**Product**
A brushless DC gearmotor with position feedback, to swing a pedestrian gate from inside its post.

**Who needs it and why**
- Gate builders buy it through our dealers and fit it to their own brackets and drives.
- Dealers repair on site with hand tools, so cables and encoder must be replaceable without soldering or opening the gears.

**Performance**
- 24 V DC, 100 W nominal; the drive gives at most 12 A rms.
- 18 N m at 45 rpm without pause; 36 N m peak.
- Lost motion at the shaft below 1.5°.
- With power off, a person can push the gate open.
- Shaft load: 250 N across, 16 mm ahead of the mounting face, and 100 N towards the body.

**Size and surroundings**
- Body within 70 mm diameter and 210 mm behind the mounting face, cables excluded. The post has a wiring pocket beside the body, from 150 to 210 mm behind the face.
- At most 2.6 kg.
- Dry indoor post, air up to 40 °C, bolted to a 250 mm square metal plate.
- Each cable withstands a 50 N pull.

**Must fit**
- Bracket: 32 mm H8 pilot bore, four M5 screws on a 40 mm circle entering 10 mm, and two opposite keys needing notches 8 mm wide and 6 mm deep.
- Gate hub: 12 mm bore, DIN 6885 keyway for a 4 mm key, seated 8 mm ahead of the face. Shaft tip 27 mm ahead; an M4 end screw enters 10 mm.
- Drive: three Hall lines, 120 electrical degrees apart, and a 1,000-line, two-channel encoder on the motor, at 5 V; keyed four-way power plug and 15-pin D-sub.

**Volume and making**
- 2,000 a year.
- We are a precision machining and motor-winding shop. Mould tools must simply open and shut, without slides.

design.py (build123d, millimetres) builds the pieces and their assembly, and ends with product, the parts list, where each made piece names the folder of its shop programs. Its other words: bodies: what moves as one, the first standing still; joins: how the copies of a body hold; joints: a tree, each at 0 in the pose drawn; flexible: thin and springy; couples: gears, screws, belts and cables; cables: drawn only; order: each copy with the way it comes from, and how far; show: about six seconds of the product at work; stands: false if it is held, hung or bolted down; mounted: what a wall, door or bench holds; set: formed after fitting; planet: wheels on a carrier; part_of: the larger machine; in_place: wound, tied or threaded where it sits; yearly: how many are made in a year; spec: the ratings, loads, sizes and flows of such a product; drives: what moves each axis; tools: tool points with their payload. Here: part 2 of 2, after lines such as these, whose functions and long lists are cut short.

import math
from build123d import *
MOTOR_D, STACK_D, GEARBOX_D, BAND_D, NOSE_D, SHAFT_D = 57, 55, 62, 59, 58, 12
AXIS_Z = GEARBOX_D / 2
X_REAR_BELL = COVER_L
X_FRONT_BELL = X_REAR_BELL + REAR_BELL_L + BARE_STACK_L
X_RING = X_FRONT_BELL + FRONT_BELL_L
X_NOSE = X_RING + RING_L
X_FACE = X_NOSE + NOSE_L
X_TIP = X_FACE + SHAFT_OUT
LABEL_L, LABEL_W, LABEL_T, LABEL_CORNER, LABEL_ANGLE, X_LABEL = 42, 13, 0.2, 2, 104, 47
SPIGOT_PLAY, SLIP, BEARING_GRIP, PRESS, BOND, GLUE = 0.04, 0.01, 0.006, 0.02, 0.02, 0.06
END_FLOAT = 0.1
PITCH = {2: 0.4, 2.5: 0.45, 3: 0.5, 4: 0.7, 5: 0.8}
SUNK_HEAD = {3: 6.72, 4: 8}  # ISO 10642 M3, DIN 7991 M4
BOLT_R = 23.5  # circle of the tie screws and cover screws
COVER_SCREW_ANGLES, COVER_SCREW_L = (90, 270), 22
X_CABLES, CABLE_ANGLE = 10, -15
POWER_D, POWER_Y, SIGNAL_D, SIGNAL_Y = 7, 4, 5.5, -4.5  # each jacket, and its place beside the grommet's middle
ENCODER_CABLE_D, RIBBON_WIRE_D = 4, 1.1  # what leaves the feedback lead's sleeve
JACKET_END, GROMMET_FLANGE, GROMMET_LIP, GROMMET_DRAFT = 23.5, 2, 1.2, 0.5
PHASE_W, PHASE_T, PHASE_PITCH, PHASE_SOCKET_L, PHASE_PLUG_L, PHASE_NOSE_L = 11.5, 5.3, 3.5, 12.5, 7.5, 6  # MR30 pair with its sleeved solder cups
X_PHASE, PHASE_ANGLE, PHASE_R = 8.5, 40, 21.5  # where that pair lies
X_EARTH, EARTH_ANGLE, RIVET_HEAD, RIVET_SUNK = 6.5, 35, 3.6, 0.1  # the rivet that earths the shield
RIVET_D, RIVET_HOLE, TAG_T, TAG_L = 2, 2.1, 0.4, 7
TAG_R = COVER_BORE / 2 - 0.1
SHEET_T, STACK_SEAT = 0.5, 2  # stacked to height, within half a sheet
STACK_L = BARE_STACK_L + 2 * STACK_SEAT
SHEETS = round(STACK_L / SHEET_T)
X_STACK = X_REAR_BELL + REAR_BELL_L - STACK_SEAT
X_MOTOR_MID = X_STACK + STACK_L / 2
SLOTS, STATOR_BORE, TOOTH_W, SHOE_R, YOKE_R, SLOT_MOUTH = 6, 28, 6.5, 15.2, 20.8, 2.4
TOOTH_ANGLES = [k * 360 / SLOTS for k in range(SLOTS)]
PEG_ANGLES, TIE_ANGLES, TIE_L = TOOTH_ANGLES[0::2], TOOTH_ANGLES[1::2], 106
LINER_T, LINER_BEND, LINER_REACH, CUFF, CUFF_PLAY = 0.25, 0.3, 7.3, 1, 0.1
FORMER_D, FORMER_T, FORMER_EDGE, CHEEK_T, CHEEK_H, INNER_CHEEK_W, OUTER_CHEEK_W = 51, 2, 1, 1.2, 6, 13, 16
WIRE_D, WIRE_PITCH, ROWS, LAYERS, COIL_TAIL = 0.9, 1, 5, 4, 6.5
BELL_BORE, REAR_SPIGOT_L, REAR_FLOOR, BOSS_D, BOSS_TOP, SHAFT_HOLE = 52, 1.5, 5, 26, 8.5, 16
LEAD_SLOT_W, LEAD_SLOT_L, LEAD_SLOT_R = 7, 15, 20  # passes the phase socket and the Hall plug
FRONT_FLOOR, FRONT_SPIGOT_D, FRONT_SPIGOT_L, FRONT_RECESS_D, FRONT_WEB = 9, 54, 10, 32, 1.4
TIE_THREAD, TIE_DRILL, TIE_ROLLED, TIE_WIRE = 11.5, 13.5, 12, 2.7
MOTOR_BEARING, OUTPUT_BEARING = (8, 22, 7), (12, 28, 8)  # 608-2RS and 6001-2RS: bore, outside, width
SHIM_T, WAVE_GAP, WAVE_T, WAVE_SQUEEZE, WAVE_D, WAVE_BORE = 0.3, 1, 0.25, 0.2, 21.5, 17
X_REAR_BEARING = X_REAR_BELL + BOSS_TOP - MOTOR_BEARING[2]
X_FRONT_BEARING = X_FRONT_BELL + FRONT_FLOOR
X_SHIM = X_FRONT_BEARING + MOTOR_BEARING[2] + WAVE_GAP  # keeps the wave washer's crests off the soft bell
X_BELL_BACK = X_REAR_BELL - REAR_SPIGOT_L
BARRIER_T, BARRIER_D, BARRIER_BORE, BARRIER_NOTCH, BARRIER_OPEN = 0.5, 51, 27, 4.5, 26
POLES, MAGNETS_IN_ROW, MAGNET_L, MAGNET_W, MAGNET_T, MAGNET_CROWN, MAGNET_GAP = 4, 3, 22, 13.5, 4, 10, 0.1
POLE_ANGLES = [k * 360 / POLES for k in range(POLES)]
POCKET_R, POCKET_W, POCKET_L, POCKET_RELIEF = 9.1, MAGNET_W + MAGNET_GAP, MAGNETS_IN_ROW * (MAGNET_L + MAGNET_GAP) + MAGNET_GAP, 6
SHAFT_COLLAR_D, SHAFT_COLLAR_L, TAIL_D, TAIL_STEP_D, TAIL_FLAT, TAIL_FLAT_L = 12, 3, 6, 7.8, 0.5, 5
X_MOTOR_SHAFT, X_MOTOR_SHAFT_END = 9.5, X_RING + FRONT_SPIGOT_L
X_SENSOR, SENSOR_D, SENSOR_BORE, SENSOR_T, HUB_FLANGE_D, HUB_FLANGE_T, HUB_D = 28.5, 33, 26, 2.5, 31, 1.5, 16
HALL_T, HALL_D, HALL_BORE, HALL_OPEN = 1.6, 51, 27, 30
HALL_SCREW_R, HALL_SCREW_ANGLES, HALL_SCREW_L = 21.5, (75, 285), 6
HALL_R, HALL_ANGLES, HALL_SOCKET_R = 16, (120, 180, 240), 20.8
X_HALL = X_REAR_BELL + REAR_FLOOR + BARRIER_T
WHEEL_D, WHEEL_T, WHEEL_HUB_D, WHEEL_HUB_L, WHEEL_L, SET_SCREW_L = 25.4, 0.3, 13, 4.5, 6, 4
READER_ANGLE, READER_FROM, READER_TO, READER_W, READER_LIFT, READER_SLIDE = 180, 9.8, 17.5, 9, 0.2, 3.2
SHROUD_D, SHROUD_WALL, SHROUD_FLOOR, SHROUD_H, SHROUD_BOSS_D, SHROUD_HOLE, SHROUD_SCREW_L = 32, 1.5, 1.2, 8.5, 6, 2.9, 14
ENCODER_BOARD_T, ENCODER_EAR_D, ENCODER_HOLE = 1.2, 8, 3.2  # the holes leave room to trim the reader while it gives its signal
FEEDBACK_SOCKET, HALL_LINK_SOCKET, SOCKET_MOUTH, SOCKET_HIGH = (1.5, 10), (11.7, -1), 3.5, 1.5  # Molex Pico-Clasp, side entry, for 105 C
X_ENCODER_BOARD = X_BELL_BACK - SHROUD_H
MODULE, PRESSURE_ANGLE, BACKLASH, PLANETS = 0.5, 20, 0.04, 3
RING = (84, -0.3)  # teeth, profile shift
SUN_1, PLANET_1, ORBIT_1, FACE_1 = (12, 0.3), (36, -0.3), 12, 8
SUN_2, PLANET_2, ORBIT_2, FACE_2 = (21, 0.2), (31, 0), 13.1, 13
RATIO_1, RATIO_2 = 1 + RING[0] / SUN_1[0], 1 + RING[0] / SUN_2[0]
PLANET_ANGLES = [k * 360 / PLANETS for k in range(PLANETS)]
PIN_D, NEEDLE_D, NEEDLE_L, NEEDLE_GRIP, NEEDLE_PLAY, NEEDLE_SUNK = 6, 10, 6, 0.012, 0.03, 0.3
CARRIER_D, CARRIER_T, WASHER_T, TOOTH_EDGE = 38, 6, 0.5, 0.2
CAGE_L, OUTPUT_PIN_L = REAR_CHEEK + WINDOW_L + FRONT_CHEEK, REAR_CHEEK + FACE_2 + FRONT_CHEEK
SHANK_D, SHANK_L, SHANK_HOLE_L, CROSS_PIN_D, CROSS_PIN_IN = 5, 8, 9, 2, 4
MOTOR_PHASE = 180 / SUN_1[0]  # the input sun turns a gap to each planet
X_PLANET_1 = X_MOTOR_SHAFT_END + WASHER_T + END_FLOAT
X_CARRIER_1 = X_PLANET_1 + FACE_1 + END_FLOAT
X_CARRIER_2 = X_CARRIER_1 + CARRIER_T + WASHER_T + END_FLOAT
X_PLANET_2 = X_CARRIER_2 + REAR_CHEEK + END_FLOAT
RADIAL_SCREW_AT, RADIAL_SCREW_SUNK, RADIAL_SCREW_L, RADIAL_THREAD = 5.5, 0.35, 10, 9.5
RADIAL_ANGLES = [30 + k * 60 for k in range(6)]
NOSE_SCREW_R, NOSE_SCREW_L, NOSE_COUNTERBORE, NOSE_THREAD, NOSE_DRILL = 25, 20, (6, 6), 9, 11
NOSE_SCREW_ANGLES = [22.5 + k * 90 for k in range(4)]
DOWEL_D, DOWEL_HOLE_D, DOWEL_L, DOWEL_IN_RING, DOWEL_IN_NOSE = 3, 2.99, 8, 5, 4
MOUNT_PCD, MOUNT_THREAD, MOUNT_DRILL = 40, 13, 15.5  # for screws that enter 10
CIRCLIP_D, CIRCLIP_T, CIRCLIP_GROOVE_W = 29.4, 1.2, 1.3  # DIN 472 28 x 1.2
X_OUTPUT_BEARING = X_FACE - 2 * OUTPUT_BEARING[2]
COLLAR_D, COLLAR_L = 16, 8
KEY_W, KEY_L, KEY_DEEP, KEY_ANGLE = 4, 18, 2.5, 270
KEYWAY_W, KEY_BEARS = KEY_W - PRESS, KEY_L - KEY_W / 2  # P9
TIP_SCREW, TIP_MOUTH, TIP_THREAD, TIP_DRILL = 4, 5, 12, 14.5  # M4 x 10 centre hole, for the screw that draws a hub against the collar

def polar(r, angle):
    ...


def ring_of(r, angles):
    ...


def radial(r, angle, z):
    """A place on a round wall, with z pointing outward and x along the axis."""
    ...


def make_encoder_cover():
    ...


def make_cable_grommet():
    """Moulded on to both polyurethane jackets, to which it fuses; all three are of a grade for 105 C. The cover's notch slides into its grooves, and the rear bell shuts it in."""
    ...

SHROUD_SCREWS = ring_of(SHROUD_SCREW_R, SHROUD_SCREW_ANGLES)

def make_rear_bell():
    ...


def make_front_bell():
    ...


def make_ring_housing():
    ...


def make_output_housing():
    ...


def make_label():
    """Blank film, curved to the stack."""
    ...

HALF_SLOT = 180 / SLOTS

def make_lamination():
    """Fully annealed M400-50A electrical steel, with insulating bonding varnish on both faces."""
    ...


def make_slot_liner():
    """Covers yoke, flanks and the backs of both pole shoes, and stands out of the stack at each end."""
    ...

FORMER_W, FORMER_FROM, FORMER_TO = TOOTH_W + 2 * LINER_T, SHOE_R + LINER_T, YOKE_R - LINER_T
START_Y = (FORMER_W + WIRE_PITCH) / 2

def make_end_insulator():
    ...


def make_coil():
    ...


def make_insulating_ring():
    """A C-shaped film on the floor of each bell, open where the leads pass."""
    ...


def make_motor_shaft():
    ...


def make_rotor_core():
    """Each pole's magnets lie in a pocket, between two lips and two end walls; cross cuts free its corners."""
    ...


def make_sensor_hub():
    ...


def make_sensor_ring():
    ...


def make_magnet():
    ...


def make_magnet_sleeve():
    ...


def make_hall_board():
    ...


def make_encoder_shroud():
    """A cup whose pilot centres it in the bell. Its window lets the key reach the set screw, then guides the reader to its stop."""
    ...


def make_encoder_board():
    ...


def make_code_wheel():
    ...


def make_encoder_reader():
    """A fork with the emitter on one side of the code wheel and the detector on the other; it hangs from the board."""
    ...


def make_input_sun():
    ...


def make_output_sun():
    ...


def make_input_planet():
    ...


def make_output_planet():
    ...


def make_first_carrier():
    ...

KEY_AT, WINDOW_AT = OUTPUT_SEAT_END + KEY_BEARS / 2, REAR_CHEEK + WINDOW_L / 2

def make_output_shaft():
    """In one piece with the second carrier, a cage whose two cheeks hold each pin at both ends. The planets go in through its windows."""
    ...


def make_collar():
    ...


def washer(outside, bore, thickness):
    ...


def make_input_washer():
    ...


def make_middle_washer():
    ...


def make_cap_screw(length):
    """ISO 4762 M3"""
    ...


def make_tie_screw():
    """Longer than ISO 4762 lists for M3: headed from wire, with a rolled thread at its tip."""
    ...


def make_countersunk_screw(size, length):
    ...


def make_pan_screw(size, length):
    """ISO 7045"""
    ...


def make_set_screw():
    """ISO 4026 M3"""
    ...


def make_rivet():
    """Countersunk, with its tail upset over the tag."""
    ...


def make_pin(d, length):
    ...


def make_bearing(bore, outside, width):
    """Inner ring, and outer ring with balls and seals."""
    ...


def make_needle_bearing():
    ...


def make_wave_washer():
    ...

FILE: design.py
def make_circlip():
    with BuildPart() as clip:
        with BuildSketch():
            Circle(CIRCLIP_D / 2)
            with Locations((0.6, 0)):
                Circle(CIRCLIP_D / 2 - 2.3, mode=Mode.SUBTRACT)
            with Locations(ring_of(11.8, (-24, 24))):
                Circle(2.2)
                Circle(1, mode=Mode.SUBTRACT)
            Polygon((0, 0), polar(20, -13), polar(20, 13), align=None, mode=Mode.SUBTRACT)
        extrude(amount=CIRCLIP_T)
    return clip.part


def make_key():
    with BuildPart() as key:
        with BuildSketch():
            Rectangle(KEY_BEARS, KEY_W, align=(Align.MIN, Align.CENTER))
            with Locations((KEY_BEARS, 0)):
                Circle(KEY_W / 2)
        extrude(amount=KEY_W)
    return key.part


def phase_outline(smaller=0):
    """Round at one side and square at the other, so that the halves mate one way only."""
    with BuildSketch() as outline:
        Rectangle(PHASE_W - smaller, PHASE_T - smaller)
        fillet(outline.vertices().group_by(Axis.X)[0], (PHASE_T - smaller) / 2 - 0.2)
        chamfer(outline.vertices().group_by(Axis.X)[-1], 1)
    return outline.sketch


def make_phase_socket():
    """The half on the winding's leads, with its mouth on z = 0; without its pins"""
    with BuildPart() as half:
        extrude(phase_outline(), PHASE_SOCKET_L)
        extrude(phase_outline(1.2), PHASE_NOSE_L, mode=Mode.SUBTRACT)
    return half.part


def make_phase_plug():
    """The half on the power cable, with its shoulder on z = 0; without its sleeves"""
    with BuildPart() as half:
        extrude(phase_outline(), -PHASE_PLUG_L)
        extrude(phase_outline(1.2), PHASE_NOSE_L)
    return half.part


def make_shield_tag():
    """A 2.8 blade, with the shield wire's receptacle pushed on to it."""
    with BuildPart() as tag:
        with BuildSketch():
            Circle(2.2)
            with Locations((TAG_L / 2, 0)):
                Rectangle(TAG_L, 2.4)
            Circle(RIVET_HOLE / 2, mode=Mode.SUBTRACT)
        extrude(amount=TAG_T)
        with Locations((TAG_L - 1.25, 0, 0.8)):
            Box(2.5, 2.4, 1.6)
    return tag.part


def make_power_plug():
    """Mini-Fit Jr, 2 x 2 ways, with the cable's entry at the origin"""
    with BuildPart() as plug:
        Box(10, 9.6, 9.6, align=(Align.MIN, Align.CENTER, Align.CENTER))
        with BuildSketch(Plane.YZ.offset(10)):
            with GridLocations(4.2, 4.2, 2, 2):
                RectangleRounded(3.6, 3.6, 0.5)
                Circle(1, mode=Mode.SUBTRACT)
        extrude(amount=9.6)
        with BuildSketch(Plane.XZ):  # latch
            Polygon((2, 7.6), (2, 6.6), (7, 6.2), (7, 4.8), (9, 4.8), (9, 6.2), (15, 6.2), (15, 5.2), (17, 6.2), (17, 7.2), align=None)
        extrude(amount=1.7, both=True)
    return plug.part


def make_feedback_plug():
    """D-sub HD15 in a moulded hood, with the cable's entry at the origin"""
    with BuildPart() as plug:
        with BuildSketch() as hood:
            Polygon((0, -5), (8, -5), (18, -15.5), (34, -15.5), (34, 15.5), (18, 15.5), (8, 5), (0, 5), align=None)
            fillet(hood.vertices(), 2)
        extrude(amount=7, both=True)
        with BuildSketch(Plane.YZ.offset(34)) as shell:
            Trapezoid(17.5, 9, 80)
            fillet(shell.vertices(), 2.5)
            offset(amount=-0.5, mode=Mode.SUBTRACT)
            with GridLocations(2.3, 2, 5, 3):
                Circle(0.4)
            with GridLocations(25, 0, 2, 1):
                Circle(1.4)
        extrude(amount=6)
    return plug.part


# ---------------------------------------------------------------- assembly
AXIS = Plane((0, 0, AXIS_Z), x_dir=(0, 1, 0), z_dir=(1, 0, 0)).location
REARWARD = Rot(180, 0, 0)
SHAFT_PHASE = READER_ANGLE - 90  # the set screw faces the shroud's window
POWER_PLUG, FEEDBACK_PLUG = Location((-61, -80, 4.8), (0, 0, -100)), Location((-80, 24, 7), (0, 0, -90))
X_SET_SCREW = X_MOTOR_SHAFT + WHEEL_HUB_L / 2
PHASE_PAIR = AXIS * Plane((*polar(PHASE_R, PHASE_ANGLE), X_PHASE), x_dir=(0, 0, 1), z_dir=(*polar(1, PHASE_ANGLE + 90), 0)).location * Pos(0, 0, (PHASE_PLUG_L - PHASE_SOCKET_L) / 2)


def at(x, angle=0, r=0):
    """On the axis at station x, turned by angle and moved out by r."""
    return AXIS * Rot(0, 0, angle) * Pos(r, 0, x)


def on_wall(x, angle, r):
    return AXIS * radial(r, angle, x)


if __name__ == "__main__":
    lamination, liner, insulator, coil, barrier, magnet = make_lamination(), make_slot_liner(), make_end_insulator(), make_coil(), make_insulating_ring(), make_magnet()
    input_planet, output_planet, needles = make_input_planet(), make_output_planet(), make_needle_bearing()
    input_pin, output_pin = make_pin(PIN_D, CARRIER_T + FACE_1), make_pin(PIN_D, OUTPUT_PIN_L)
    motor_inner, motor_outer = make_bearing(*MOTOR_BEARING)
    output_inner, output_outer = make_bearing(*OUTPUT_BEARING)
    tie_screw, nose_screw = make_tie_screw(), make_cap_screw(NOSE_SCREW_L)
    cover_screw, radial_screw = make_countersunk_screw(3, COVER_SCREW_L), make_countersunk_screw(4, RADIAL_SCREW_L)
    hall_screw, shroud_screw = make_pan_screw(2, HALL_SCREW_L), make_pan_screw(2.5, SHROUD_SCREW_L)
    motor_bearings, output_bearings = (X_REAR_BEARING, X_FRONT_BEARING), (X_OUTPUT_BEARING, X_OUTPUT_BEARING + OUTPUT_BEARING[2])
    magnet_row = [X_MOTOR_MID - MAGNET_L / 2 + (k - 1) * (MAGNET_L + MAGNET_GAP) for k in range(MAGNETS_IN_ROW)]
    needle_rows = ((X_PLANET_1 + (FACE_1 - NEEDLE_L) / 2, ORBIT_1), (X_PLANET_2 + NEEDLE_SUNK, ORBIT_2), (X_PLANET_2 + FACE_2 - NEEDLE_SUNK - NEEDLE_L, ORBIT_2))
    assembly = Compound(children=[
        at(0) * make_encoder_cover(),  # Encoder cover-1
        at(X_REAR_BELL) * make_rear_bell(),  # Rear bell-1
        at(X_FRONT_BELL) * make_front_bell(),  # Front bell-1
        at(X_RING) * make_ring_housing(),  # Ring housing-1
        at(X_NOSE) * make_output_housing(),  # Output housing-1
        at(X_LABEL, LABEL_ANGLE) * make_label(),  # Label-1
        *[at(X_STACK + k * SHEET_T) * lamination for k in range(SHEETS)],  # Lamination
        *[at(X_STACK - CUFF, a + HALF_SLOT) * liner for a in TOOTH_ANGLES],  # Slot liner
        at(X_STACK) * REARWARD * insulator,  # End insulator-1
        at(X_STACK + STACK_L) * insulator,  # End insulator-2
        *[at(X_MOTOR_MID, a) * coil for a in TOOTH_ANGLES],  # Coil
        *[at(x - BARRIER_T) * barrier for x in (X_HALL, X_FRONT_BEARING)],  # Insulating ring
        *[at(X_BELL_BACK, a, BOLT_R) * REARWARD * tie_screw for a in TIE_ANGLES],  # Tie screw
        *[at(x) * motor_outer for x in motor_bearings],  # Motor bearing outer
        *[at(x) * motor_inner for x in motor_bearings],  # Motor bearing inner
        at(X_SHIM - WAVE_GAP) * make_wave_washer(),  # Wave washer-1
        at(X_SHIM) * washer(MOTOR_BEARING[1] - 0.2, SHAFT_HOLE, SHIM_T),  # Shim-1
        at(X_MOTOR_SHAFT, SHAFT_PHASE) * make_motor_shaft(),  # Motor shaft-1
        at(X_STACK) * make_rotor_core(),  # Rotor core-1
        *[at(x, a, POCKET_R + GLUE / 2) * magnet for a in POLE_ANGLES for x in magnet_row],  # Magnet
        at(X_STACK) * make_magnet_sleeve(),  # Magnet sleeve-1
        at(X_SENSOR) * make_sensor_hub(),  # Sensor hub-1
        at(X_SENSOR) * make_sensor_ring(),  # Sensor ring-1
        at(X_HALL) * make_hall_board(),  # Hall board-1
        *[at(X_HALL + HALL_T, a, HALL_SCREW_R) * hall_screw for a in HALL_SCREW_ANGLES],  # Hall board screw
        at(X_MOTOR_SHAFT, SHAFT_PHASE) * make_code_wheel(),  # Code wheel-1
        on_wall(X_SET_SCREW, READER_ANGLE, TAIL_D / 2 - TAIL_FLAT + SET_SCREW_L) * make_set_screw(),  # Set screw-1
        at(X_BELL_BACK) * REARWARD * make_encoder_reader(),  # Encoder reader-1
        at(X_BELL_BACK) * REARWARD * make_encoder_shroud(),  # Encoder shroud-1
        at(X_ENCODER_BOARD) * REARWARD * make_encoder_board(),  # Encoder board-1
        *[at(X_ENCODER_BOARD - ENCODER_BOARD_T) * Pos(p) * REARWARD * shroud_screw for p in SHROUD_SCREWS],  # Shroud screw
        *[at(0, a, BOLT_R) * REARWARD * cover_screw for a in COVER_SCREW_ANGLES],  # Cover screw
        at(X_CABLES, CABLE_ANGLE) * make_cable_grommet(),  # Cable grommet-1
        PHASE_PAIR * make_phase_socket(),  # Phase socket-1
        PHASE_PAIR * make_phase_plug(),  # Phase plug-1
        on_wall(X_EARTH, EARTH_ANGLE, MOTOR_D / 2 - RIVET_SUNK) * make_rivet(),  # Shield rivet-1
        on_wall(X_EARTH, EARTH_ANGLE, TAG_R) * REARWARD * make_shield_tag(),  # Shield tag-1
        POWER_PLUG * make_power_plug(),  # Power plug-1
        FEEDBACK_PLUG * make_feedback_plug(),  # Feedback plug-1
        at(X_MOTOR_SHAFT_END, MOTOR_PHASE) * make_input_sun(),  # Input sun-1
        on_wall(X_MOTOR_SHAFT_END - CROSS_PIN_IN, READER_ANGLE, -MOTOR_BEARING[0] / 2) * make_pin(CROSS_PIN_D, MOTOR_BEARING[0]),  # Cross pin-1
        at(X_MOTOR_SHAFT_END) * make_input_washer(),  # Input washer-1
        *[at(X_PLANET_1, a, ORBIT_1) * input_planet for a in PLANET_ANGLES],  # Input planet
        *[at(X_CARRIER_1 - FACE_1, a, ORBIT_1) * input_pin for a in PLANET_ANGLES],  # Input pin
        at(X_CARRIER_1) * make_first_carrier(),  # First carrier-1
        at(X_CARRIER_1) * make_output_sun(),  # Output sun-1
        at(X_CARRIER_1 + CARRIER_T) * make_middle_washer(),  # Middle washer-1
        *[at(X_PLANET_2, a, ORBIT_2) * output_planet for a in PLANET_ANGLES],  # Output planet
        *[at(X_CARRIER_2 + END_FLOAT, a, ORBIT_2) * output_pin for a in PLANET_ANGLES],  # Output pin
        *[at(x, a, r) * needles for x, r in needle_rows for a in PLANET_ANGLES],  # Needle bearing
        at(X_CARRIER_2) * make_output_shaft(),  # Output shaft-1
        *[at(x) * output_outer for x in output_bearings],  # Output bearing outer
        *[at(x) * output_inner for x in output_bearings],  # Output bearing inner
        at(X_OUTPUT_BEARING - CIRCLIP_T) * make_circlip(),  # Circlip-1
        at(X_FACE) * make_collar(),  # Collar-1
        on_wall(X_FACE + COLLAR_L, KEY_ANGLE, SHAFT_D / 2 - KEY_DEEP) * make_key(),  # Key-1
        at(X_NOSE - DOWEL_IN_RING, 0, NOSE_SCREW_R) * make_pin(DOWEL_D, DOWEL_L),  # Dowel-1
        *[at(X_FACE - NOSE_COUNTERBORE[1], a, NOSE_SCREW_R) * nose_screw for a in NOSE_SCREW_ANGLES],  # Housing screw
        *[on_wall(X_RING + RADIAL_SCREW_AT, a, GEARBOX_D / 2 - RADIAL_SCREW_SUNK) * radial_screw for a in RADIAL_ANGLES],  # Radial screw
    ])


def copies(name, count, first=1):
    return [f"{name}-{k}" for k in range(first, first + count)]


def point(x, angle=0, r=0):
    return [round(v, 3) for v in at(x, angle, r).position]


def way(along=0, angle=0, out=0, round_=0):
    """A direction made of parts along the axis, outward at that angle, and round the axis there."""
    (oy, oz), (ry, rz) = polar(out, angle), polar(round_, angle + 90)
    return [along, round(oy + ry, 4), round(oz + rz, 4)]


def put(names, direction, travel):
    return {"put": [names] if isinstance(names, str) else names, "from": direction, "travel": travel}


def cable(d, finish, *through):
    return {"d": d, "finish": finish, "through": [["frame", list(place), list(heading)] for place, heading in through]}


def male_thread(size, length):
    return [{"male": True, "d": size, "pitch": PITCH[size], "from": [0, 0, (size - SUNK_HEAD[size]) / 2], "to": [0, 0, -length]}]


FRONT, REAR = way(1), way(-1)
ALUMINIUM, GEAR_STEEL, SHAFT_STEEL = "aluminium 6061-T6", "case-hardening steel 16MnCr5", "alloy steel 42CrMo4"
X_COIL_END = X_STACK - COIL_TAIL
COIL_END_ANGLE, COIL_END_R, X_LINKS = -19.3, 21.2, X_COIL_END - 0.6
PHASE_WIRE_D, SLEEVE_END = 1.5, (-19, 44, 27)


def lead(d, finish, *rows, to=()):
    """A wire inside the motor, through rows (x, angle, r, and its heading there: along, outward, round the axis), and on to a socket."""
    return cable(d, finish, *[(point(x, angle, r), way(along, angle, out, round_)) for x, angle, r, along, out, round_ in rows], *to)


def beside(x, angle, out, aside):
    """(x, angle, r) of a place that lies so far out at that angle, and so far aside."""
    return x, angle + math.degrees(math.atan2(aside, out)), math.hypot(out, aside)


def jacket(aside, out=JACKET_END):
    """Place and outward heading of a cable in the grommet."""
    return point(*beside(X_CABLES, CABLE_ANGLE, out, aside)), way(0, CABLE_ANGLE, 1)


def from_jacket(aside, along=0):
    return (*beside(X_CABLES + along, CABLE_ANGLE, JACKET_END, aside), 0, -1, aside / JACKET_END)


def phase_core(k, finish):
    """From the power cable's jacket to way k (-1, 0, 1) of the phase plug."""
    end = beside(X_PHASE + k * PHASE_PITCH, PHASE_ANGLE, PHASE_R, -(PHASE_PLUG_L + PHASE_SOCKET_L) / 2)
    return lead(PHASE_WIRE_D, finish, from_jacket(POWER_Y, k * PHASE_WIRE_D), (X_CABLES - 1 + 2.6 * k, 3, 21.8, 0.2 * k - 0.1, 0.1, 1), (*end, 0, -0.1, 1))


def phase_lead(k, finish, *to_coil):
    """From way k of the phase socket, round a loop, along the shroud and through the bell to its coil."""
    x, run = X_PHASE + k * PHASE_PITCH, X_BELL_BACK - 2.6 + 1.6 * k
    end = beside(x, PHASE_ANGLE, PHASE_R, (PHASE_PLUG_L + PHASE_SOCKET_L) / 2)
    slot = beside(0, 0, LEAD_SLOT_R - 2, 2 + 2 * k)[1:]
    return lead(PHASE_WIRE_D, finish, (*end, 0, 0.2, 1), ((3 * x + run) / 4, 80, 20.6, 0.5, -1, 0), ((x + 2 * run) / 3, 70, 17.5, 0.5, 0, -1), (run, 45, 17.4, 0, 0, -1),
                (run, slot[0] + 14 - 3 * k, 17.4, 0, 0, -1), (X_BELL_BACK + 1 + k, *slot, 1, 0, 0), (X_HALL, *slot, 1, 0, 0), *to_coil)


def socket_mouth(socket, facing, out=0):
    """Place and inward heading of a wire in front of a socket of the encoder board, which faces that angle."""
    y, z = polar(SOCKET_MOUTH + out, facing)
    return [X_ENCODER_BOARD - ENCODER_BOARD_T - SOCKET_HIGH, socket[0] + y, AXIS_Z - socket[1] + z], way(0, facing, -1)


def feedback_run(aside):
    """From the sleeve's end to the feedback plug; aside is measured to the left of its heading."""
    run = ((SLEEVE_END, (-1, 0.7, 0.3)), ((-42, 56, 29), (-1, 0.3, -0.1)), ((-72, 51, 16), (-0.7, -0.7, -0.4)), (FEEDBACK_PLUG.position, (0, -1, 0)))
    return [(Vector(place) + Vector(-heading[1], heading[0]).normalized() * aside * (0.5 if k in (0, len(run) - 1) else 1), heading) for k, (place, heading) in enumerate(run)]


def coil_start(tooth):
    """Rows from the first turn, through the slot in the cheek and up behind it."""
    first_row, behind = FORMER_TO - WIRE_PITCH / 2, FORMER_TO + CHEEK_T + WIRE_D
    places = ((0, first_row, -1, 0), (FORMER_T, first_row, -1, 0), (FORMER_T + WIRE_D, FORMER_TO + CHEEK_T / 2, -0.3, 1), (CHEEK_H - 1, behind, -1, 0))
    return [(X_STACK - high, tooth + math.degrees(math.atan2(START_Y, r)), math.hypot(START_Y, r), along, out, 0) for high, r, along, out in places]


def series_link(tooth, r):
    """From the start of one coil to the end of the opposite one."""
    arc = [(X_LINKS, tooth + a, r, 0, 0, 1) for a in (35, 70, 100, 130)]
    return lead(WIRE_D, "copper", *coil_start(tooth), *arc, (X_COIL_END, tooth + 180 + COIL_END_ANGLE, COIL_END_R, 0.2, 0.2, 1))


def star_link(tooth):
    """From the start of one coil to the start of the next."""
    arc = [(X_LINKS - 1, tooth + a, 20.5, 0, 0, 1) for a in (30, 60)]
    back = [(x, angle, r, -along, -out, 0) for x, angle, r, along, out, _ in coil_start(tooth + 2 * HALF_SLOT)[::-1]]
    return lead(WIRE_D, "copper", *coil_start(tooth), *arc, *back)


product = {
    "name": "Brushless servo gearmotor",
    "yearly": 2000,
    "pieces": {
        "Encoder cover": {"folder": "encoder_cover", "material": ALUMINIUM, "finish": "#b4b2ac aluminium"},
        "Rear bell": {"folder": "rear_bell", "material": ALUMINIUM, "finish": "#b4b2ac aluminium"},
        "Front bell": {"folder": "front_bell", "material": ALUMINIUM, "finish": "aluminium",
                       "threads": [{"male": False, "d": 3, "pitch": PITCH[3], "from": [x, y, FRONT_FLOOR], "to": [x, y, FRONT_FLOOR + TIE_THREAD]} for x, y in ring_of(BOLT_R, TIE_ANGLES)]},
        "Ring housing": {"folder": "ring_housing", "material": SHAFT_STEEL, "finish": "#b3a794 nickel"},
        "Output housing": {"folder": "output_housing", "material": ALUMINIUM, "finish": "aluminium"},
        "Label": {"folder": "label", "material": "PET", "finish": "#d5dade plastic", "flexible": True},
        "Lamination": {"folder": "lamination", "material": "electrical steel M400-50A", "finish": "black paint"},
        "Slot liner": {"folder": "slot_liner", "material": "PET", "finish": "white plastic", "flexible": True},
        "End insulator": {"folder": "end_insulator", "material": "PA6-GF30", "finish": "#e6dcc0 plastic"},
        "Insulating ring": {"folder": "insulating_ring", "material": "PET", "finish": "#c9c58a plastic"},
        "Tie screw": {"folder": "tie_screw", "material": "bolt steel 23MnB4", "finish": "blackened steel",
                      "threads": [{"male": True, "d": 3, "pitch": PITCH[3], "from": [0, 0, TIE_ROLLED - TIE_L], "to": [0, 0, -TIE_L]}]},
        "Motor shaft": {"folder": "motor_shaft", "material": "steel C45", "finish": "steel"},
        "Rotor core": {"folder": "rotor_core", "material": "free-cutting steel 11SMnPb30", "finish": "steel"},
        "Magnet sleeve": {"folder": "magnet_sleeve", "material": "stainless steel 304", "finish": "stainless steel"},
        "Sensor hub": {"folder": "sensor_hub", "material": "free-cutting steel 11SMnPb30", "finish": "steel"},
        "Hall board": {"folder": "hall_board", "material": "FR4", "finish": "green plastic"},
        "Encoder board": {"folder": "encoder_board", "material": "FR4", "finish": "green plastic"},
        "Encoder shroud": {"folder": "encoder_shroud", "material": "PA6-GF30", "finish": "black plastic"},
        "Cable grommet": {"folder": "cable_grommet", "material": "TPU", "finish": "black rubber"},
        "Input sun": {"folder": "input_sun", "material": GEAR_STEEL, "finish": "steel"},
        "Input planet": {"folder": "input_planet", "material": GEAR_STEEL, "finish": "steel"},
        "First carrier": {"folder": "first_carrier", "material": SHAFT_STEEL, "finish": "steel"},
        "Output sun": {"folder": "output_sun", "material": GEAR_STEEL, "finish": "steel"},
        "Output planet": {"folder": "output_planet", "material": GEAR_STEEL, "finish": "steel"},
        "Input washer": {"folder": "input_washer", "material": "spring steel", "finish": "blackened steel"},
        "Middle washer": {"folder": "middle_washer", "material": "spring steel", "finish": "blackened steel"},
        "Output shaft": {"folder": "output_shaft", "material": SHAFT_STEEL, "finish": "#7d766e steel"},
        "Collar": {"folder": "collar", "material": SHAFT_STEEL, "finish": "blackened steel"},
        "Coil": {"bought": "enamelled copper winding wire 0.9 mm, grade 2, 2.9 m, wound in place", "material": "copper", "finish": "copper", "grams": 16, "flexible": True},
        "Magnet": {"bought": "neodymium bread-loaf magnet N38SH, 13.5 x 4 x 22, crown R10, unmagnetised", "material": "neodymium", "finish": "nickel", "grams": 7},
        "Sensor ring": {"bought": "isotropic bonded ferrite ring magnet 33 x 26 x 2.5, unmagnetised", "material": "ferrite", "finish": "#303030 plastic", "grams": 3},
        "Code wheel": {"bought": "encoder code wheel with hub, 1000 lines, 25.4 mm, bore 6", "material": "aluminium", "finish": "aluminium", "grams": 2,
                       "threads": [{"male": False, "d": 3, "pitch": PITCH[3], "from": [0, WHEEL_HUB_D / 2, WHEEL_HUB_L / 2], "to": [0, TAIL_D / 2, WHEEL_HUB_L / 2]}]},
        "Encoder reader": {"bought": "slotted optical encoder module, 2 channels, 1000 lines, 5 V 20 mA, -40 to 115 C", "material": "PC", "finish": "black plastic", "grams": 1.5},
        "Motor bearing outer": {"bought": "BEARING 608"},
        "Motor bearing inner": {"bought": "BEARING 608"},
        "Output bearing outer": {"bought": "BEARING 6001"},
        "Output bearing inner": {"bought": "BEARING 6001"},
        "Needle bearing": {"bought": "drawn cup needle roller bearing HK0606, 6x10x6", "material": "bearing steel 100Cr6", "finish": "steel", "grams": 1.5},
        "Input pin": {"bought": "ground bearing pin 6 h5 x 14, 60 HRC", "material": "bearing steel 100Cr6", "finish": "steel", "grams": 3.1},
        "Output pin": {"bought": "ground bearing pin 6 h5 x 22, 60 HRC", "material": "bearing steel 100Cr6", "finish": "steel", "grams": 4.9},
        "Cross pin": {"bought": "coiled spring pin ISO 8750 2x8", "material": "spring steel", "finish": "blackened steel", "grams": 0.15},
        "Dowel": {"bought": f"ISO2338 {DOWEL_D}x{DOWEL_L}"},
        "Key": {"bought": "parallel key DIN 6885 AB 4x4x18", "material": "steel C45", "finish": "steel", "grams": 2.3},
        "Circlip": {"bought": "internal circlip DIN 472 28x1.2", "material": "spring steel", "finish": "blackened steel", "grams": 1.8, "flexible": True},
        "Wave washer": {"bought": "wave spring washer 21.5 x 17 x 0.25 for a 608 bearing, free height 2, 40 N", "material": "spring steel", "finish": "blackened steel", "grams": 0.3, "flexible": True},
        "Shim": {"bought": "shim washer DIN 988 16x22x0.3", "material": "steel DC01", "finish": "steel", "grams": 0.4},
        "Housing screw": {"bought": f"ISO4762 M3x{NOSE_SCREW_L}"},
        "Cover screw": {"bought": f"ISO10642 M3x{COVER_SCREW_L}"},
        "Radial screw": {"bought": f"countersunk socket screw DIN 7991 M4x{RADIAL_SCREW_L}", "material": "bolt steel 23MnB4", "finish": "#6b6862 steel", "grams": 1.1, "threads": male_thread(4, RADIAL_SCREW_L)},
        "Shield rivet": {"bought": f"countersunk solid rivet {RIVET_D}x5", "material": "aluminium", "finish": "aluminium", "grams": 0.05, "set": True},
        "Shield tag": {"bought": "2.8 blade tag with a 2.1 eye, and its push-on receptacle", "material": "brass C260", "finish": "tin", "grams": 0.15},
        "Hall board screw": {"bought": f"ISO7045 M2x{HALL_SCREW_L}"},
        "Shroud screw": {"bought": f"ISO7045 M2.5x{SHROUD_SCREW_L}"},
        "Set screw": {"bought": f"ISO4026 M3x{SET_SCREW_L}"},
        "Phase socket": {"bought": "MR30-M connector, 3 ways, keyed, 15 A", "material": "PA6", "finish": "black plastic", "grams": 1.2},
        "Phase plug": {"bought": "MR30-FB connector, 3 ways, keyed, 15 A", "material": "PA6", "finish": "black plastic", "grams": 1.3},
        "Power plug": {"bought": "Mini-Fit Jr plug, 4 ways, keyed, with 13 A high-current terminals", "material": "PA6", "finish": "white plastic", "grams": 3},
        "Feedback plug": {"bought": "D-sub HD15 plug with hood", "material": "PVC", "finish": "black plastic", "grams": 18},
    },
    "bodies": {
        "frame": [],
        "output": ["Output shaft-1", "Collar-1", "Key-1", *copies("Output pin", PLANETS), *copies("Output bearing inner", 2)],
        "carrier": ["First carrier-1", "Output sun-1", "Middle washer-1", *copies("Input pin", PLANETS)],
        "rotor": ["Motor shaft-1", "Rotor core-1", *copies("Magnet", POLES * MAGNETS_IN_ROW), "Magnet sleeve-1", "Sensor hub-1", "Sensor ring-1",
                  "Code wheel-1", "Set screw-1", "Input sun-1", "Cross pin-1", *copies("Motor bearing inner", 2)],
        **{f"input planet {k}": [f"Input planet-{k}", f"Needle bearing-{k}"] for k in range(1, PLANETS + 1)},
        **{f"output planet {k}": [f"Output planet-{k}", f"Needle bearing-{k + PLANETS}", f"Needle bearing-{k + 2 * PLANETS}"] for k in range(1, PLANETS + 1)},
    },
    # Every screw takes medium threadlocker, and the gears 12 g of lithium grease; neither is listed
    "joins": [
        *[[f"Lamination-{k}", f"Lamination-{k + 1}", "glue"] for k in range(1, SHEETS)],  # bonding varnish
        *[[liner, f"Lamination-{SHEETS // 2}", "glue"] for liner in copies("Slot liner", SLOTS)],  # impregnating varnish
        *[[coil, insulator, "glue"] for coil in copies("Coil", SLOTS) for insulator in copies("End insulator", 2)],
        ["Label-1", f"Lamination-{SHEETS // 2}", "glue"],
        ["Insulating ring-2", "Front bell-1", "glue"],
        ["Motor bearing outer-1", "Rear bell-1", "glue"],  # retaining compound: the bearing beside the encoder locates the rotor both ways
        ["Rotor core-1", "Motor shaft-1", "press"],
        *[[magnet, "Rotor core-1", "glue"] for magnet in copies("Magnet", POLES * MAGNETS_IN_ROW)],
        ["Magnet sleeve-1", "Magnet-2", "glue"],
        ["Sensor hub-1", "Motor shaft-1", "press"],
        ["Sensor ring-1", "Sensor hub-1", "glue"],
        *[[ring, "Motor shaft-1", "press"] for ring in copies("Motor bearing inner", 2)],
        ["Input sun-1", "Motor shaft-1", "glue"],  # retaining compound; the cross pin could bear the peak torque alone
        ["Cross pin-1", "Motor shaft-1", "press"],
        ["Encoder reader-1", "Encoder board-1", "solder"],
        ["Output sun-1", "First carrier-1", "press"],
        *[[f"Needle bearing-{k}", f"Input planet-{k}", "press"] for k in range(1, PLANETS + 1)],
        *[[f"Needle bearing-{k + row * PLANETS}", f"Output planet-{k}", "press"] for k in range(1, PLANETS + 1) for row in (1, 2)],
        *[[pin, "First carrier-1", "press"] for pin in copies("Input pin", PLANETS)],
        *[[pin, "Output shaft-1", "press"] for pin in copies("Output pin", PLANETS)],
        *[[ring, "Output shaft-1", "press"] for ring in copies("Output bearing inner", 2)],
        *[[ring, "Output housing-1", "glue"] for ring in copies("Output bearing outer", 2)],
        ["Circlip-1", "Output housing-1", "snap"],
        ["Collar-1", "Output shaft-1", "press"],  # warmed to 150 C, so that it passes the shaft's end freely
        ["Key-1", "Output shaft-1", "press"],
        ["Dowel-1", "Ring housing-1", "press"],
        ["Shield rivet-1", "Shield tag-1", "stake"],
        ["Phase plug-1", "Phase socket-1", "press"],  # by its sprung contacts
    ],
    "joints": [
        {"name": "output", "type": "hinge", "on": "frame", "moves": "output", "at": point(X_FACE - OUTPUT_BEARING[2]), "axis": FRONT},
        # The first carrier has no bearing: it floats on the teeth of its planets and its sun
        {"name": "carrier", "type": "hinge", "on": "frame", "moves": "carrier", "at": point(X_CARRIER_1), "axis": FRONT},
        {"name": "rotor", "type": "hinge", "on": "frame", "moves": "rotor", "at": point(X_MOTOR_MID), "axis": FRONT},
        *[{"name": f"input planet {k}", "type": "hinge", "on": "carrier", "moves": f"input planet {k}", "at": point(X_PLANET_1 + FACE_1 / 2, a, ORBIT_1), "axis": FRONT}
          for k, a in enumerate(PLANET_ANGLES, 1)],
        *[{"name": f"output planet {k}", "type": "hinge", "on": "output", "moves": f"output planet {k}", "at": point(X_PLANET_2 + FACE_2 / 2, a, ORBIT_2), "axis": FRONT}
          for k, a in enumerate(PLANET_ANGLES, 1)],
    ],

    "couples": [
        *[{"follows": f"output planet {k}", "drive": "output", "ratio": -RING[0] / PLANET_2[0], "between": [f"Output planet-{k}", "Ring housing-1"], "planet": True} for k in range(1, PLANETS + 1)],
        {"follows": "carrier", "drive": "output", "ratio": RATIO_2, "between": ["Output sun-1", "Output planet-1"], "planet": True},
        *[{"follows": f"input planet {k}", "drive": "carrier", "ratio": -RING[0] / PLANET_1[0], "between": [f"Input planet-{k}", "Ring housing-1"], "planet": True} for k in range(1, PLANETS + 1)],
        {"follows": "rotor", "drive": "carrier", "ratio": RATIO_1, "between": ["Input sun-1", "Input planet-1"], "planet": True},
    ],
    "drives": [{"joint": "output", "by": ["Coil-1", "Rotor core-1"], "rated": 18, "peak": 36, "speed": 270, "brake": False}],
    "tools": [{"on": "Output shaft-1", "at": point(X_CARRIER_2 + KEY_AT), "payload_kg": 25}],  # the 250 N that the shaft bears across
    # Rails, both from the servo drive in its own cabinet, which also holds the fuse and the stop circuit:
    #   24 V, 5.7 A rms, 12 A at peak: bridge -> power plug -> power cable, 3 x 0.75 mm2 -> phase plug and socket -> U coils 1 and 4, V coils 6 and 3, W coils 2 and 5, in star
    #   5 V, 150 mA: feedback plug -> encoder cable -> encoder board J1 (reader, line driver) -> its J3 -> Hall link -> Hall board J1 (three latches)
    # Back to the drive's inputs from J1: A+, A-, B+, B- by the encoder cable, whose shield plugs on to the cover's tag, and Hall U, V, W by the ribbon. No brake, no fan.
    # Power cable and feedback lead are one harness with the grommet; it plugs in behind the closed motor. The feedback lead's sleeve is glue-lined,
    # and covers the splices from the ribbon to the 0.6 wires that the plug's crimps take. All wires inside are insulated with ETFE.
    "cables": [
        cable(POWER_D, "black rubber", jacket(POWER_Y), jacket(POWER_Y, 30), ((-4, 46, 23), (-1, 0.25, -0.4)), ((-27, 35, 12), (-0.7, -0.9, -0.4)),
              ((-46, -3, 4.5), (-0.3, -1, -0.1)), ((-55, -48, 3.5), (-0.17, -1, 0)), (POWER_PLUG.position, (-0.17, -1, 0))),
        cable(SIGNAL_D, "black rubber", jacket(SIGNAL_Y), jacket(SIGNAL_Y, 29.5), ((-2, 33, 19), (-1, 0.45, 0.3)), feedback_run(0)[0]),  # sleeve over the next four
        cable(ENCODER_CABLE_D, "black rubber", *feedback_run(-1.5)),
        *[cable(RIBBON_WIRE_D, "grey plastic", *feedback_run(k * RIBBON_WIRE_D)) for k in (1, 2, 3)],  # ribbon of the three Hall lines
        phase_core(-1, "yellow plastic"), phase_core(0, "red plastic"), phase_core(1, "black plastic"),
        phase_lead(-1, "yellow plastic", (30, -24, 20, 0.1, 0.1, -1), (31, -55, 19.5, 0.1, 0, -1), (X_COIL_END, COIL_END_ANGLE - 60, COIL_END_R, 0.5, 0.3, -1)),
        phase_lead(0, "red plastic", (30, 0, 19.5, 1, 0.4, -0.8), (X_COIL_END, COIL_END_ANGLE, COIL_END_R, 0.5, 0.1, -1)),
        phase_lead(1, "black plastic", (30.5, 22, 19.5, 0.6, 0.3, 1), (X_COIL_END, COIL_END_ANGLE + 60, COIL_END_R, 0.5, 0, 1)),
        series_link(0, 17.6), series_link(60, 18.8), series_link(300, 20), star_link(120), star_link(180),
        lead(1.6, "blue plastic", (X_HALL + HALL_T + SOCKET_HIGH, HALL_OPEN, HALL_SOCKET_R, 0, 0, -1), (27, 5, 22, -0.3, 0, -1), (22, -14, 20.5, -1, -0.1, -0.1),
             (14, -18, 19, -1, -0.1, -0.1), (7, -13, 19.5, -0.7, 0, 1), to=[socket_mouth(HALL_LINK_SOCKET, 0)]),  # Hall link, five wires
        lead(2.2, "grey plastic", from_jacket(SIGNAL_Y, -1), (7, -45, 20, -0.3, -0.2, -1), (5.5, -70, 19.5, -0.1, -0.1, -1), to=[socket_mouth(FEEDBACK_SOCKET, -90)]),  # nine wires
        lead(0.8, "green plastic", from_jacket(SIGNAL_Y, 1.5), (11.5, -42, 21, 0, 0, -1), (11.5, -65, 20, 0, 0, -1), (11.5, -74, 22.7, 0, 1, 0), (12, -62, 25.3, 0.1, 0, 1),
             (15.5, -38, 22.5, 0.3, -0.3, 1), (16.3, -10, 22.6, 0, 0, 1), (16.5, 24, 24.5, 0, 0.3, 1), (X_EARTH + TAG_L, EARTH_ANGLE, TAG_R - 0.8, -1, 0, 0)),  # shield, with a loop
    ],
    "order": [
        {"group": "stator", "steps": [
            {"put": ["Lamination-1"]},
            *[put(sheet, FRONT, 10) for sheet in copies("Lamination", SHEETS - 1, 2)],
            put(copies("Slot liner", SLOTS), FRONT, 76),
            put("End insulator-1", REAR, 15),
            put("End insulator-2", FRONT, 15),
            {"put": copies("Coil", SLOTS), "in_place": "wound"}]},  # links and leads are soldered now, and the leads end in the phase socket
        {"group": "rotor", "steps": [
            {"put": ["Motor shaft-1"]},
            put("Rotor core-1", FRONT, 96),
            *[put(magnet, way(0, POLE_ANGLES[k // MAGNETS_IN_ROW], 1), 20) for k, magnet in enumerate(copies("Magnet", POLES * MAGNETS_IN_ROW))],
            put("Magnet sleeve-1", FRONT, 96),
            put("Sensor hub-1", REAR, 35),
            put("Sensor ring-1", REAR, 30),  # magnets and ring are now magnetised together, in one fixture that the core's ribs clock
            put(["Motor bearing inner-1", "Motor bearing outer-1"], REAR, 25),
            put(["Motor bearing inner-2", "Motor bearing outer-2"], FRONT, 25),
            put("Input sun-1", FRONT, 15),
            put("Cross pin-1", way(0, READER_ANGLE, 1), 25)]},
        {"group": "rear end", "steps": [
            {"put": ["Rear bell-1"]},
            put("Insulating ring-1", FRONT, 25),
            put("Hall board-1", FRONT, 25),
            put(copies("Hall board screw", 2), FRONT, 30)]},  # the Hall link is plugged in, and its free plug led out through the slot
        {"group": "encoder head", "steps": [
            {"put": ["Encoder board-1"]},
            put("Encoder reader-1", FRONT, 15)]},
        {"group": "cover", "steps": [
            {"put": ["Encoder cover-1"]},
            put("Shield tag-1", FRONT, 25),
            put("Shield rivet-1", way(0, EARTH_ANGLE, 1), 15)]},
        *[{"group": f"input wheel {k}", "steps": [
            {"put": [f"Input planet-{k}"]},
            put(f"Needle bearing-{k}", REAR, 15)]} for k in range(1, PLANETS + 1)],
        *[{"group": f"output wheel {k}", "steps": [
            {"put": [f"Output planet-{k}"]},
            put(f"Needle bearing-{k + PLANETS}", REAR, 15),
            put(f"Needle bearing-{k + 2 * PLANETS}", FRONT, 15)]} for k in range(1, PLANETS + 1)],
        {"group": "output carrier", "steps": [
            {"put": ["Output shaft-1"]},
            *[put(f"@output wheel {k}", way(0, a, 1), 25) for k, a in enumerate(PLANET_ANGLES, 1)],
            put(copies("Output pin", PLANETS), REAR, 30)]},
        {"group": "first carrier", "steps": [
            {"put": ["First carrier-1"]},
            put(copies("Input pin", PLANETS), REAR, 15),
            put("Output sun-1", FRONT, 15),
            put("Middle washer-1", FRONT, 25)]},
        {"group": "ring", "steps": [
            {"put": ["Ring housing-1"]},
            put("Dowel-1", FRONT, 15)]},
        {"group": "gearbox", "steps": [
            {"put": ["Output housing-1"]},
            put(["Output bearing inner-2", "Output bearing outer-2"], REAR, 30),
            put(["Output bearing inner-1", "Output bearing outer-1"], REAR, 25),
            put("Circlip-1", REAR, 15),
            put("@output carrier", REAR, 55),
            put("Collar-1", FRONT, 35),
            put("Key-1", way(0, KEY_ANGLE, 1), 35),
            put("@ring", REAR, 35),
            put(copies("Housing screw", 4), FRONT, 50),
            put("@first carrier", REAR, 50),
            *[put(f"@input wheel {k}", REAR, 25) for k in range(1, PLANETS + 1)],
            put("Input washer-1", REAR, 20)]},
        {"put": ["Front bell-1"]},
        put("Insulating ring-2", REAR, 20),
        put("Shim-1", REAR, 25),
        put("Wave washer-1", REAR, 25),
        put("@stator", REAR, 20),
        put("@rotor", REAR, 116),
        put("@rear end", REAR, 40),  # the phase socket is threaded through the bell's slot, and its leads are drawn after it
        put(copies("Tie screw", 3), REAR, 115),
        put("Encoder shroud-1", REAR, 20),
        put("Code wheel-1", REAR, 15),
        put("Set screw-1", way(0, READER_ANGLE, 1), 35),
        {"put": ["@encoder head"], "path": [way(0, READER_ANGLE, READER_SLIDE), way(-20)]},
        put(copies("Shroud screw", 2), REAR, 25),
        put("@gearbox", FRONT, 30),
        *[put(screw, way(0, a, 1), 20) for screw, a in zip(copies("Radial screw", 6), RADIAL_ANGLES)],
        put("Phase socket-1", REAR, 25),
        put("Phase plug-1", way(0, PHASE_ANGLE - 90, 1), 15),
        put("Cable grommet-1", way(0, CABLE_ANGLE, 1), 15),  # with the Hall link and the feedback wires plugged into the encoder board
        put("@cover", REAR, 25),
        put(copies("Cover screw", 2), REAR, 30),
        put("Label-1", way(0, LABEL_ANGLE, 1), 15),
        put(["Power plug-1", "Feedback plug-1"], [0, 0, 1], 70),
    ],
    "show": [
        {"move": {"output": 90}, "seconds": 1},
        {"move": {"output": -90}, "seconds": 1.5},
        {"move": {"output": 0}, "seconds": 1},
        {"move": {"output": 720}, "seconds": 2.7, "steady": True},
    ],
    "stands": False,
    "mounted": ["Output housing-1"],
    "part_of": "pedestrian gate",
    "spec": {
        "grams": 2400,
        "volts": 24, "watts": 130,
        "mates": [["Output housing-1", f"PCD {MOUNT_PCD}"], ["Output shaft-1", f"M{TIP_SCREW}"]],
        "loads": [{"on": "Output shaft-1", "newtons": 250, "way": [0, 0, -1], "at": point(X_CARRIER_2 + KEY_AT)},
                  {"on": "Output shaft-1", "newtons": 100, "way": REAR, "at": point(X_TIP)},
                  {"joint": "output", "newton_metres": 18}],
    },
}
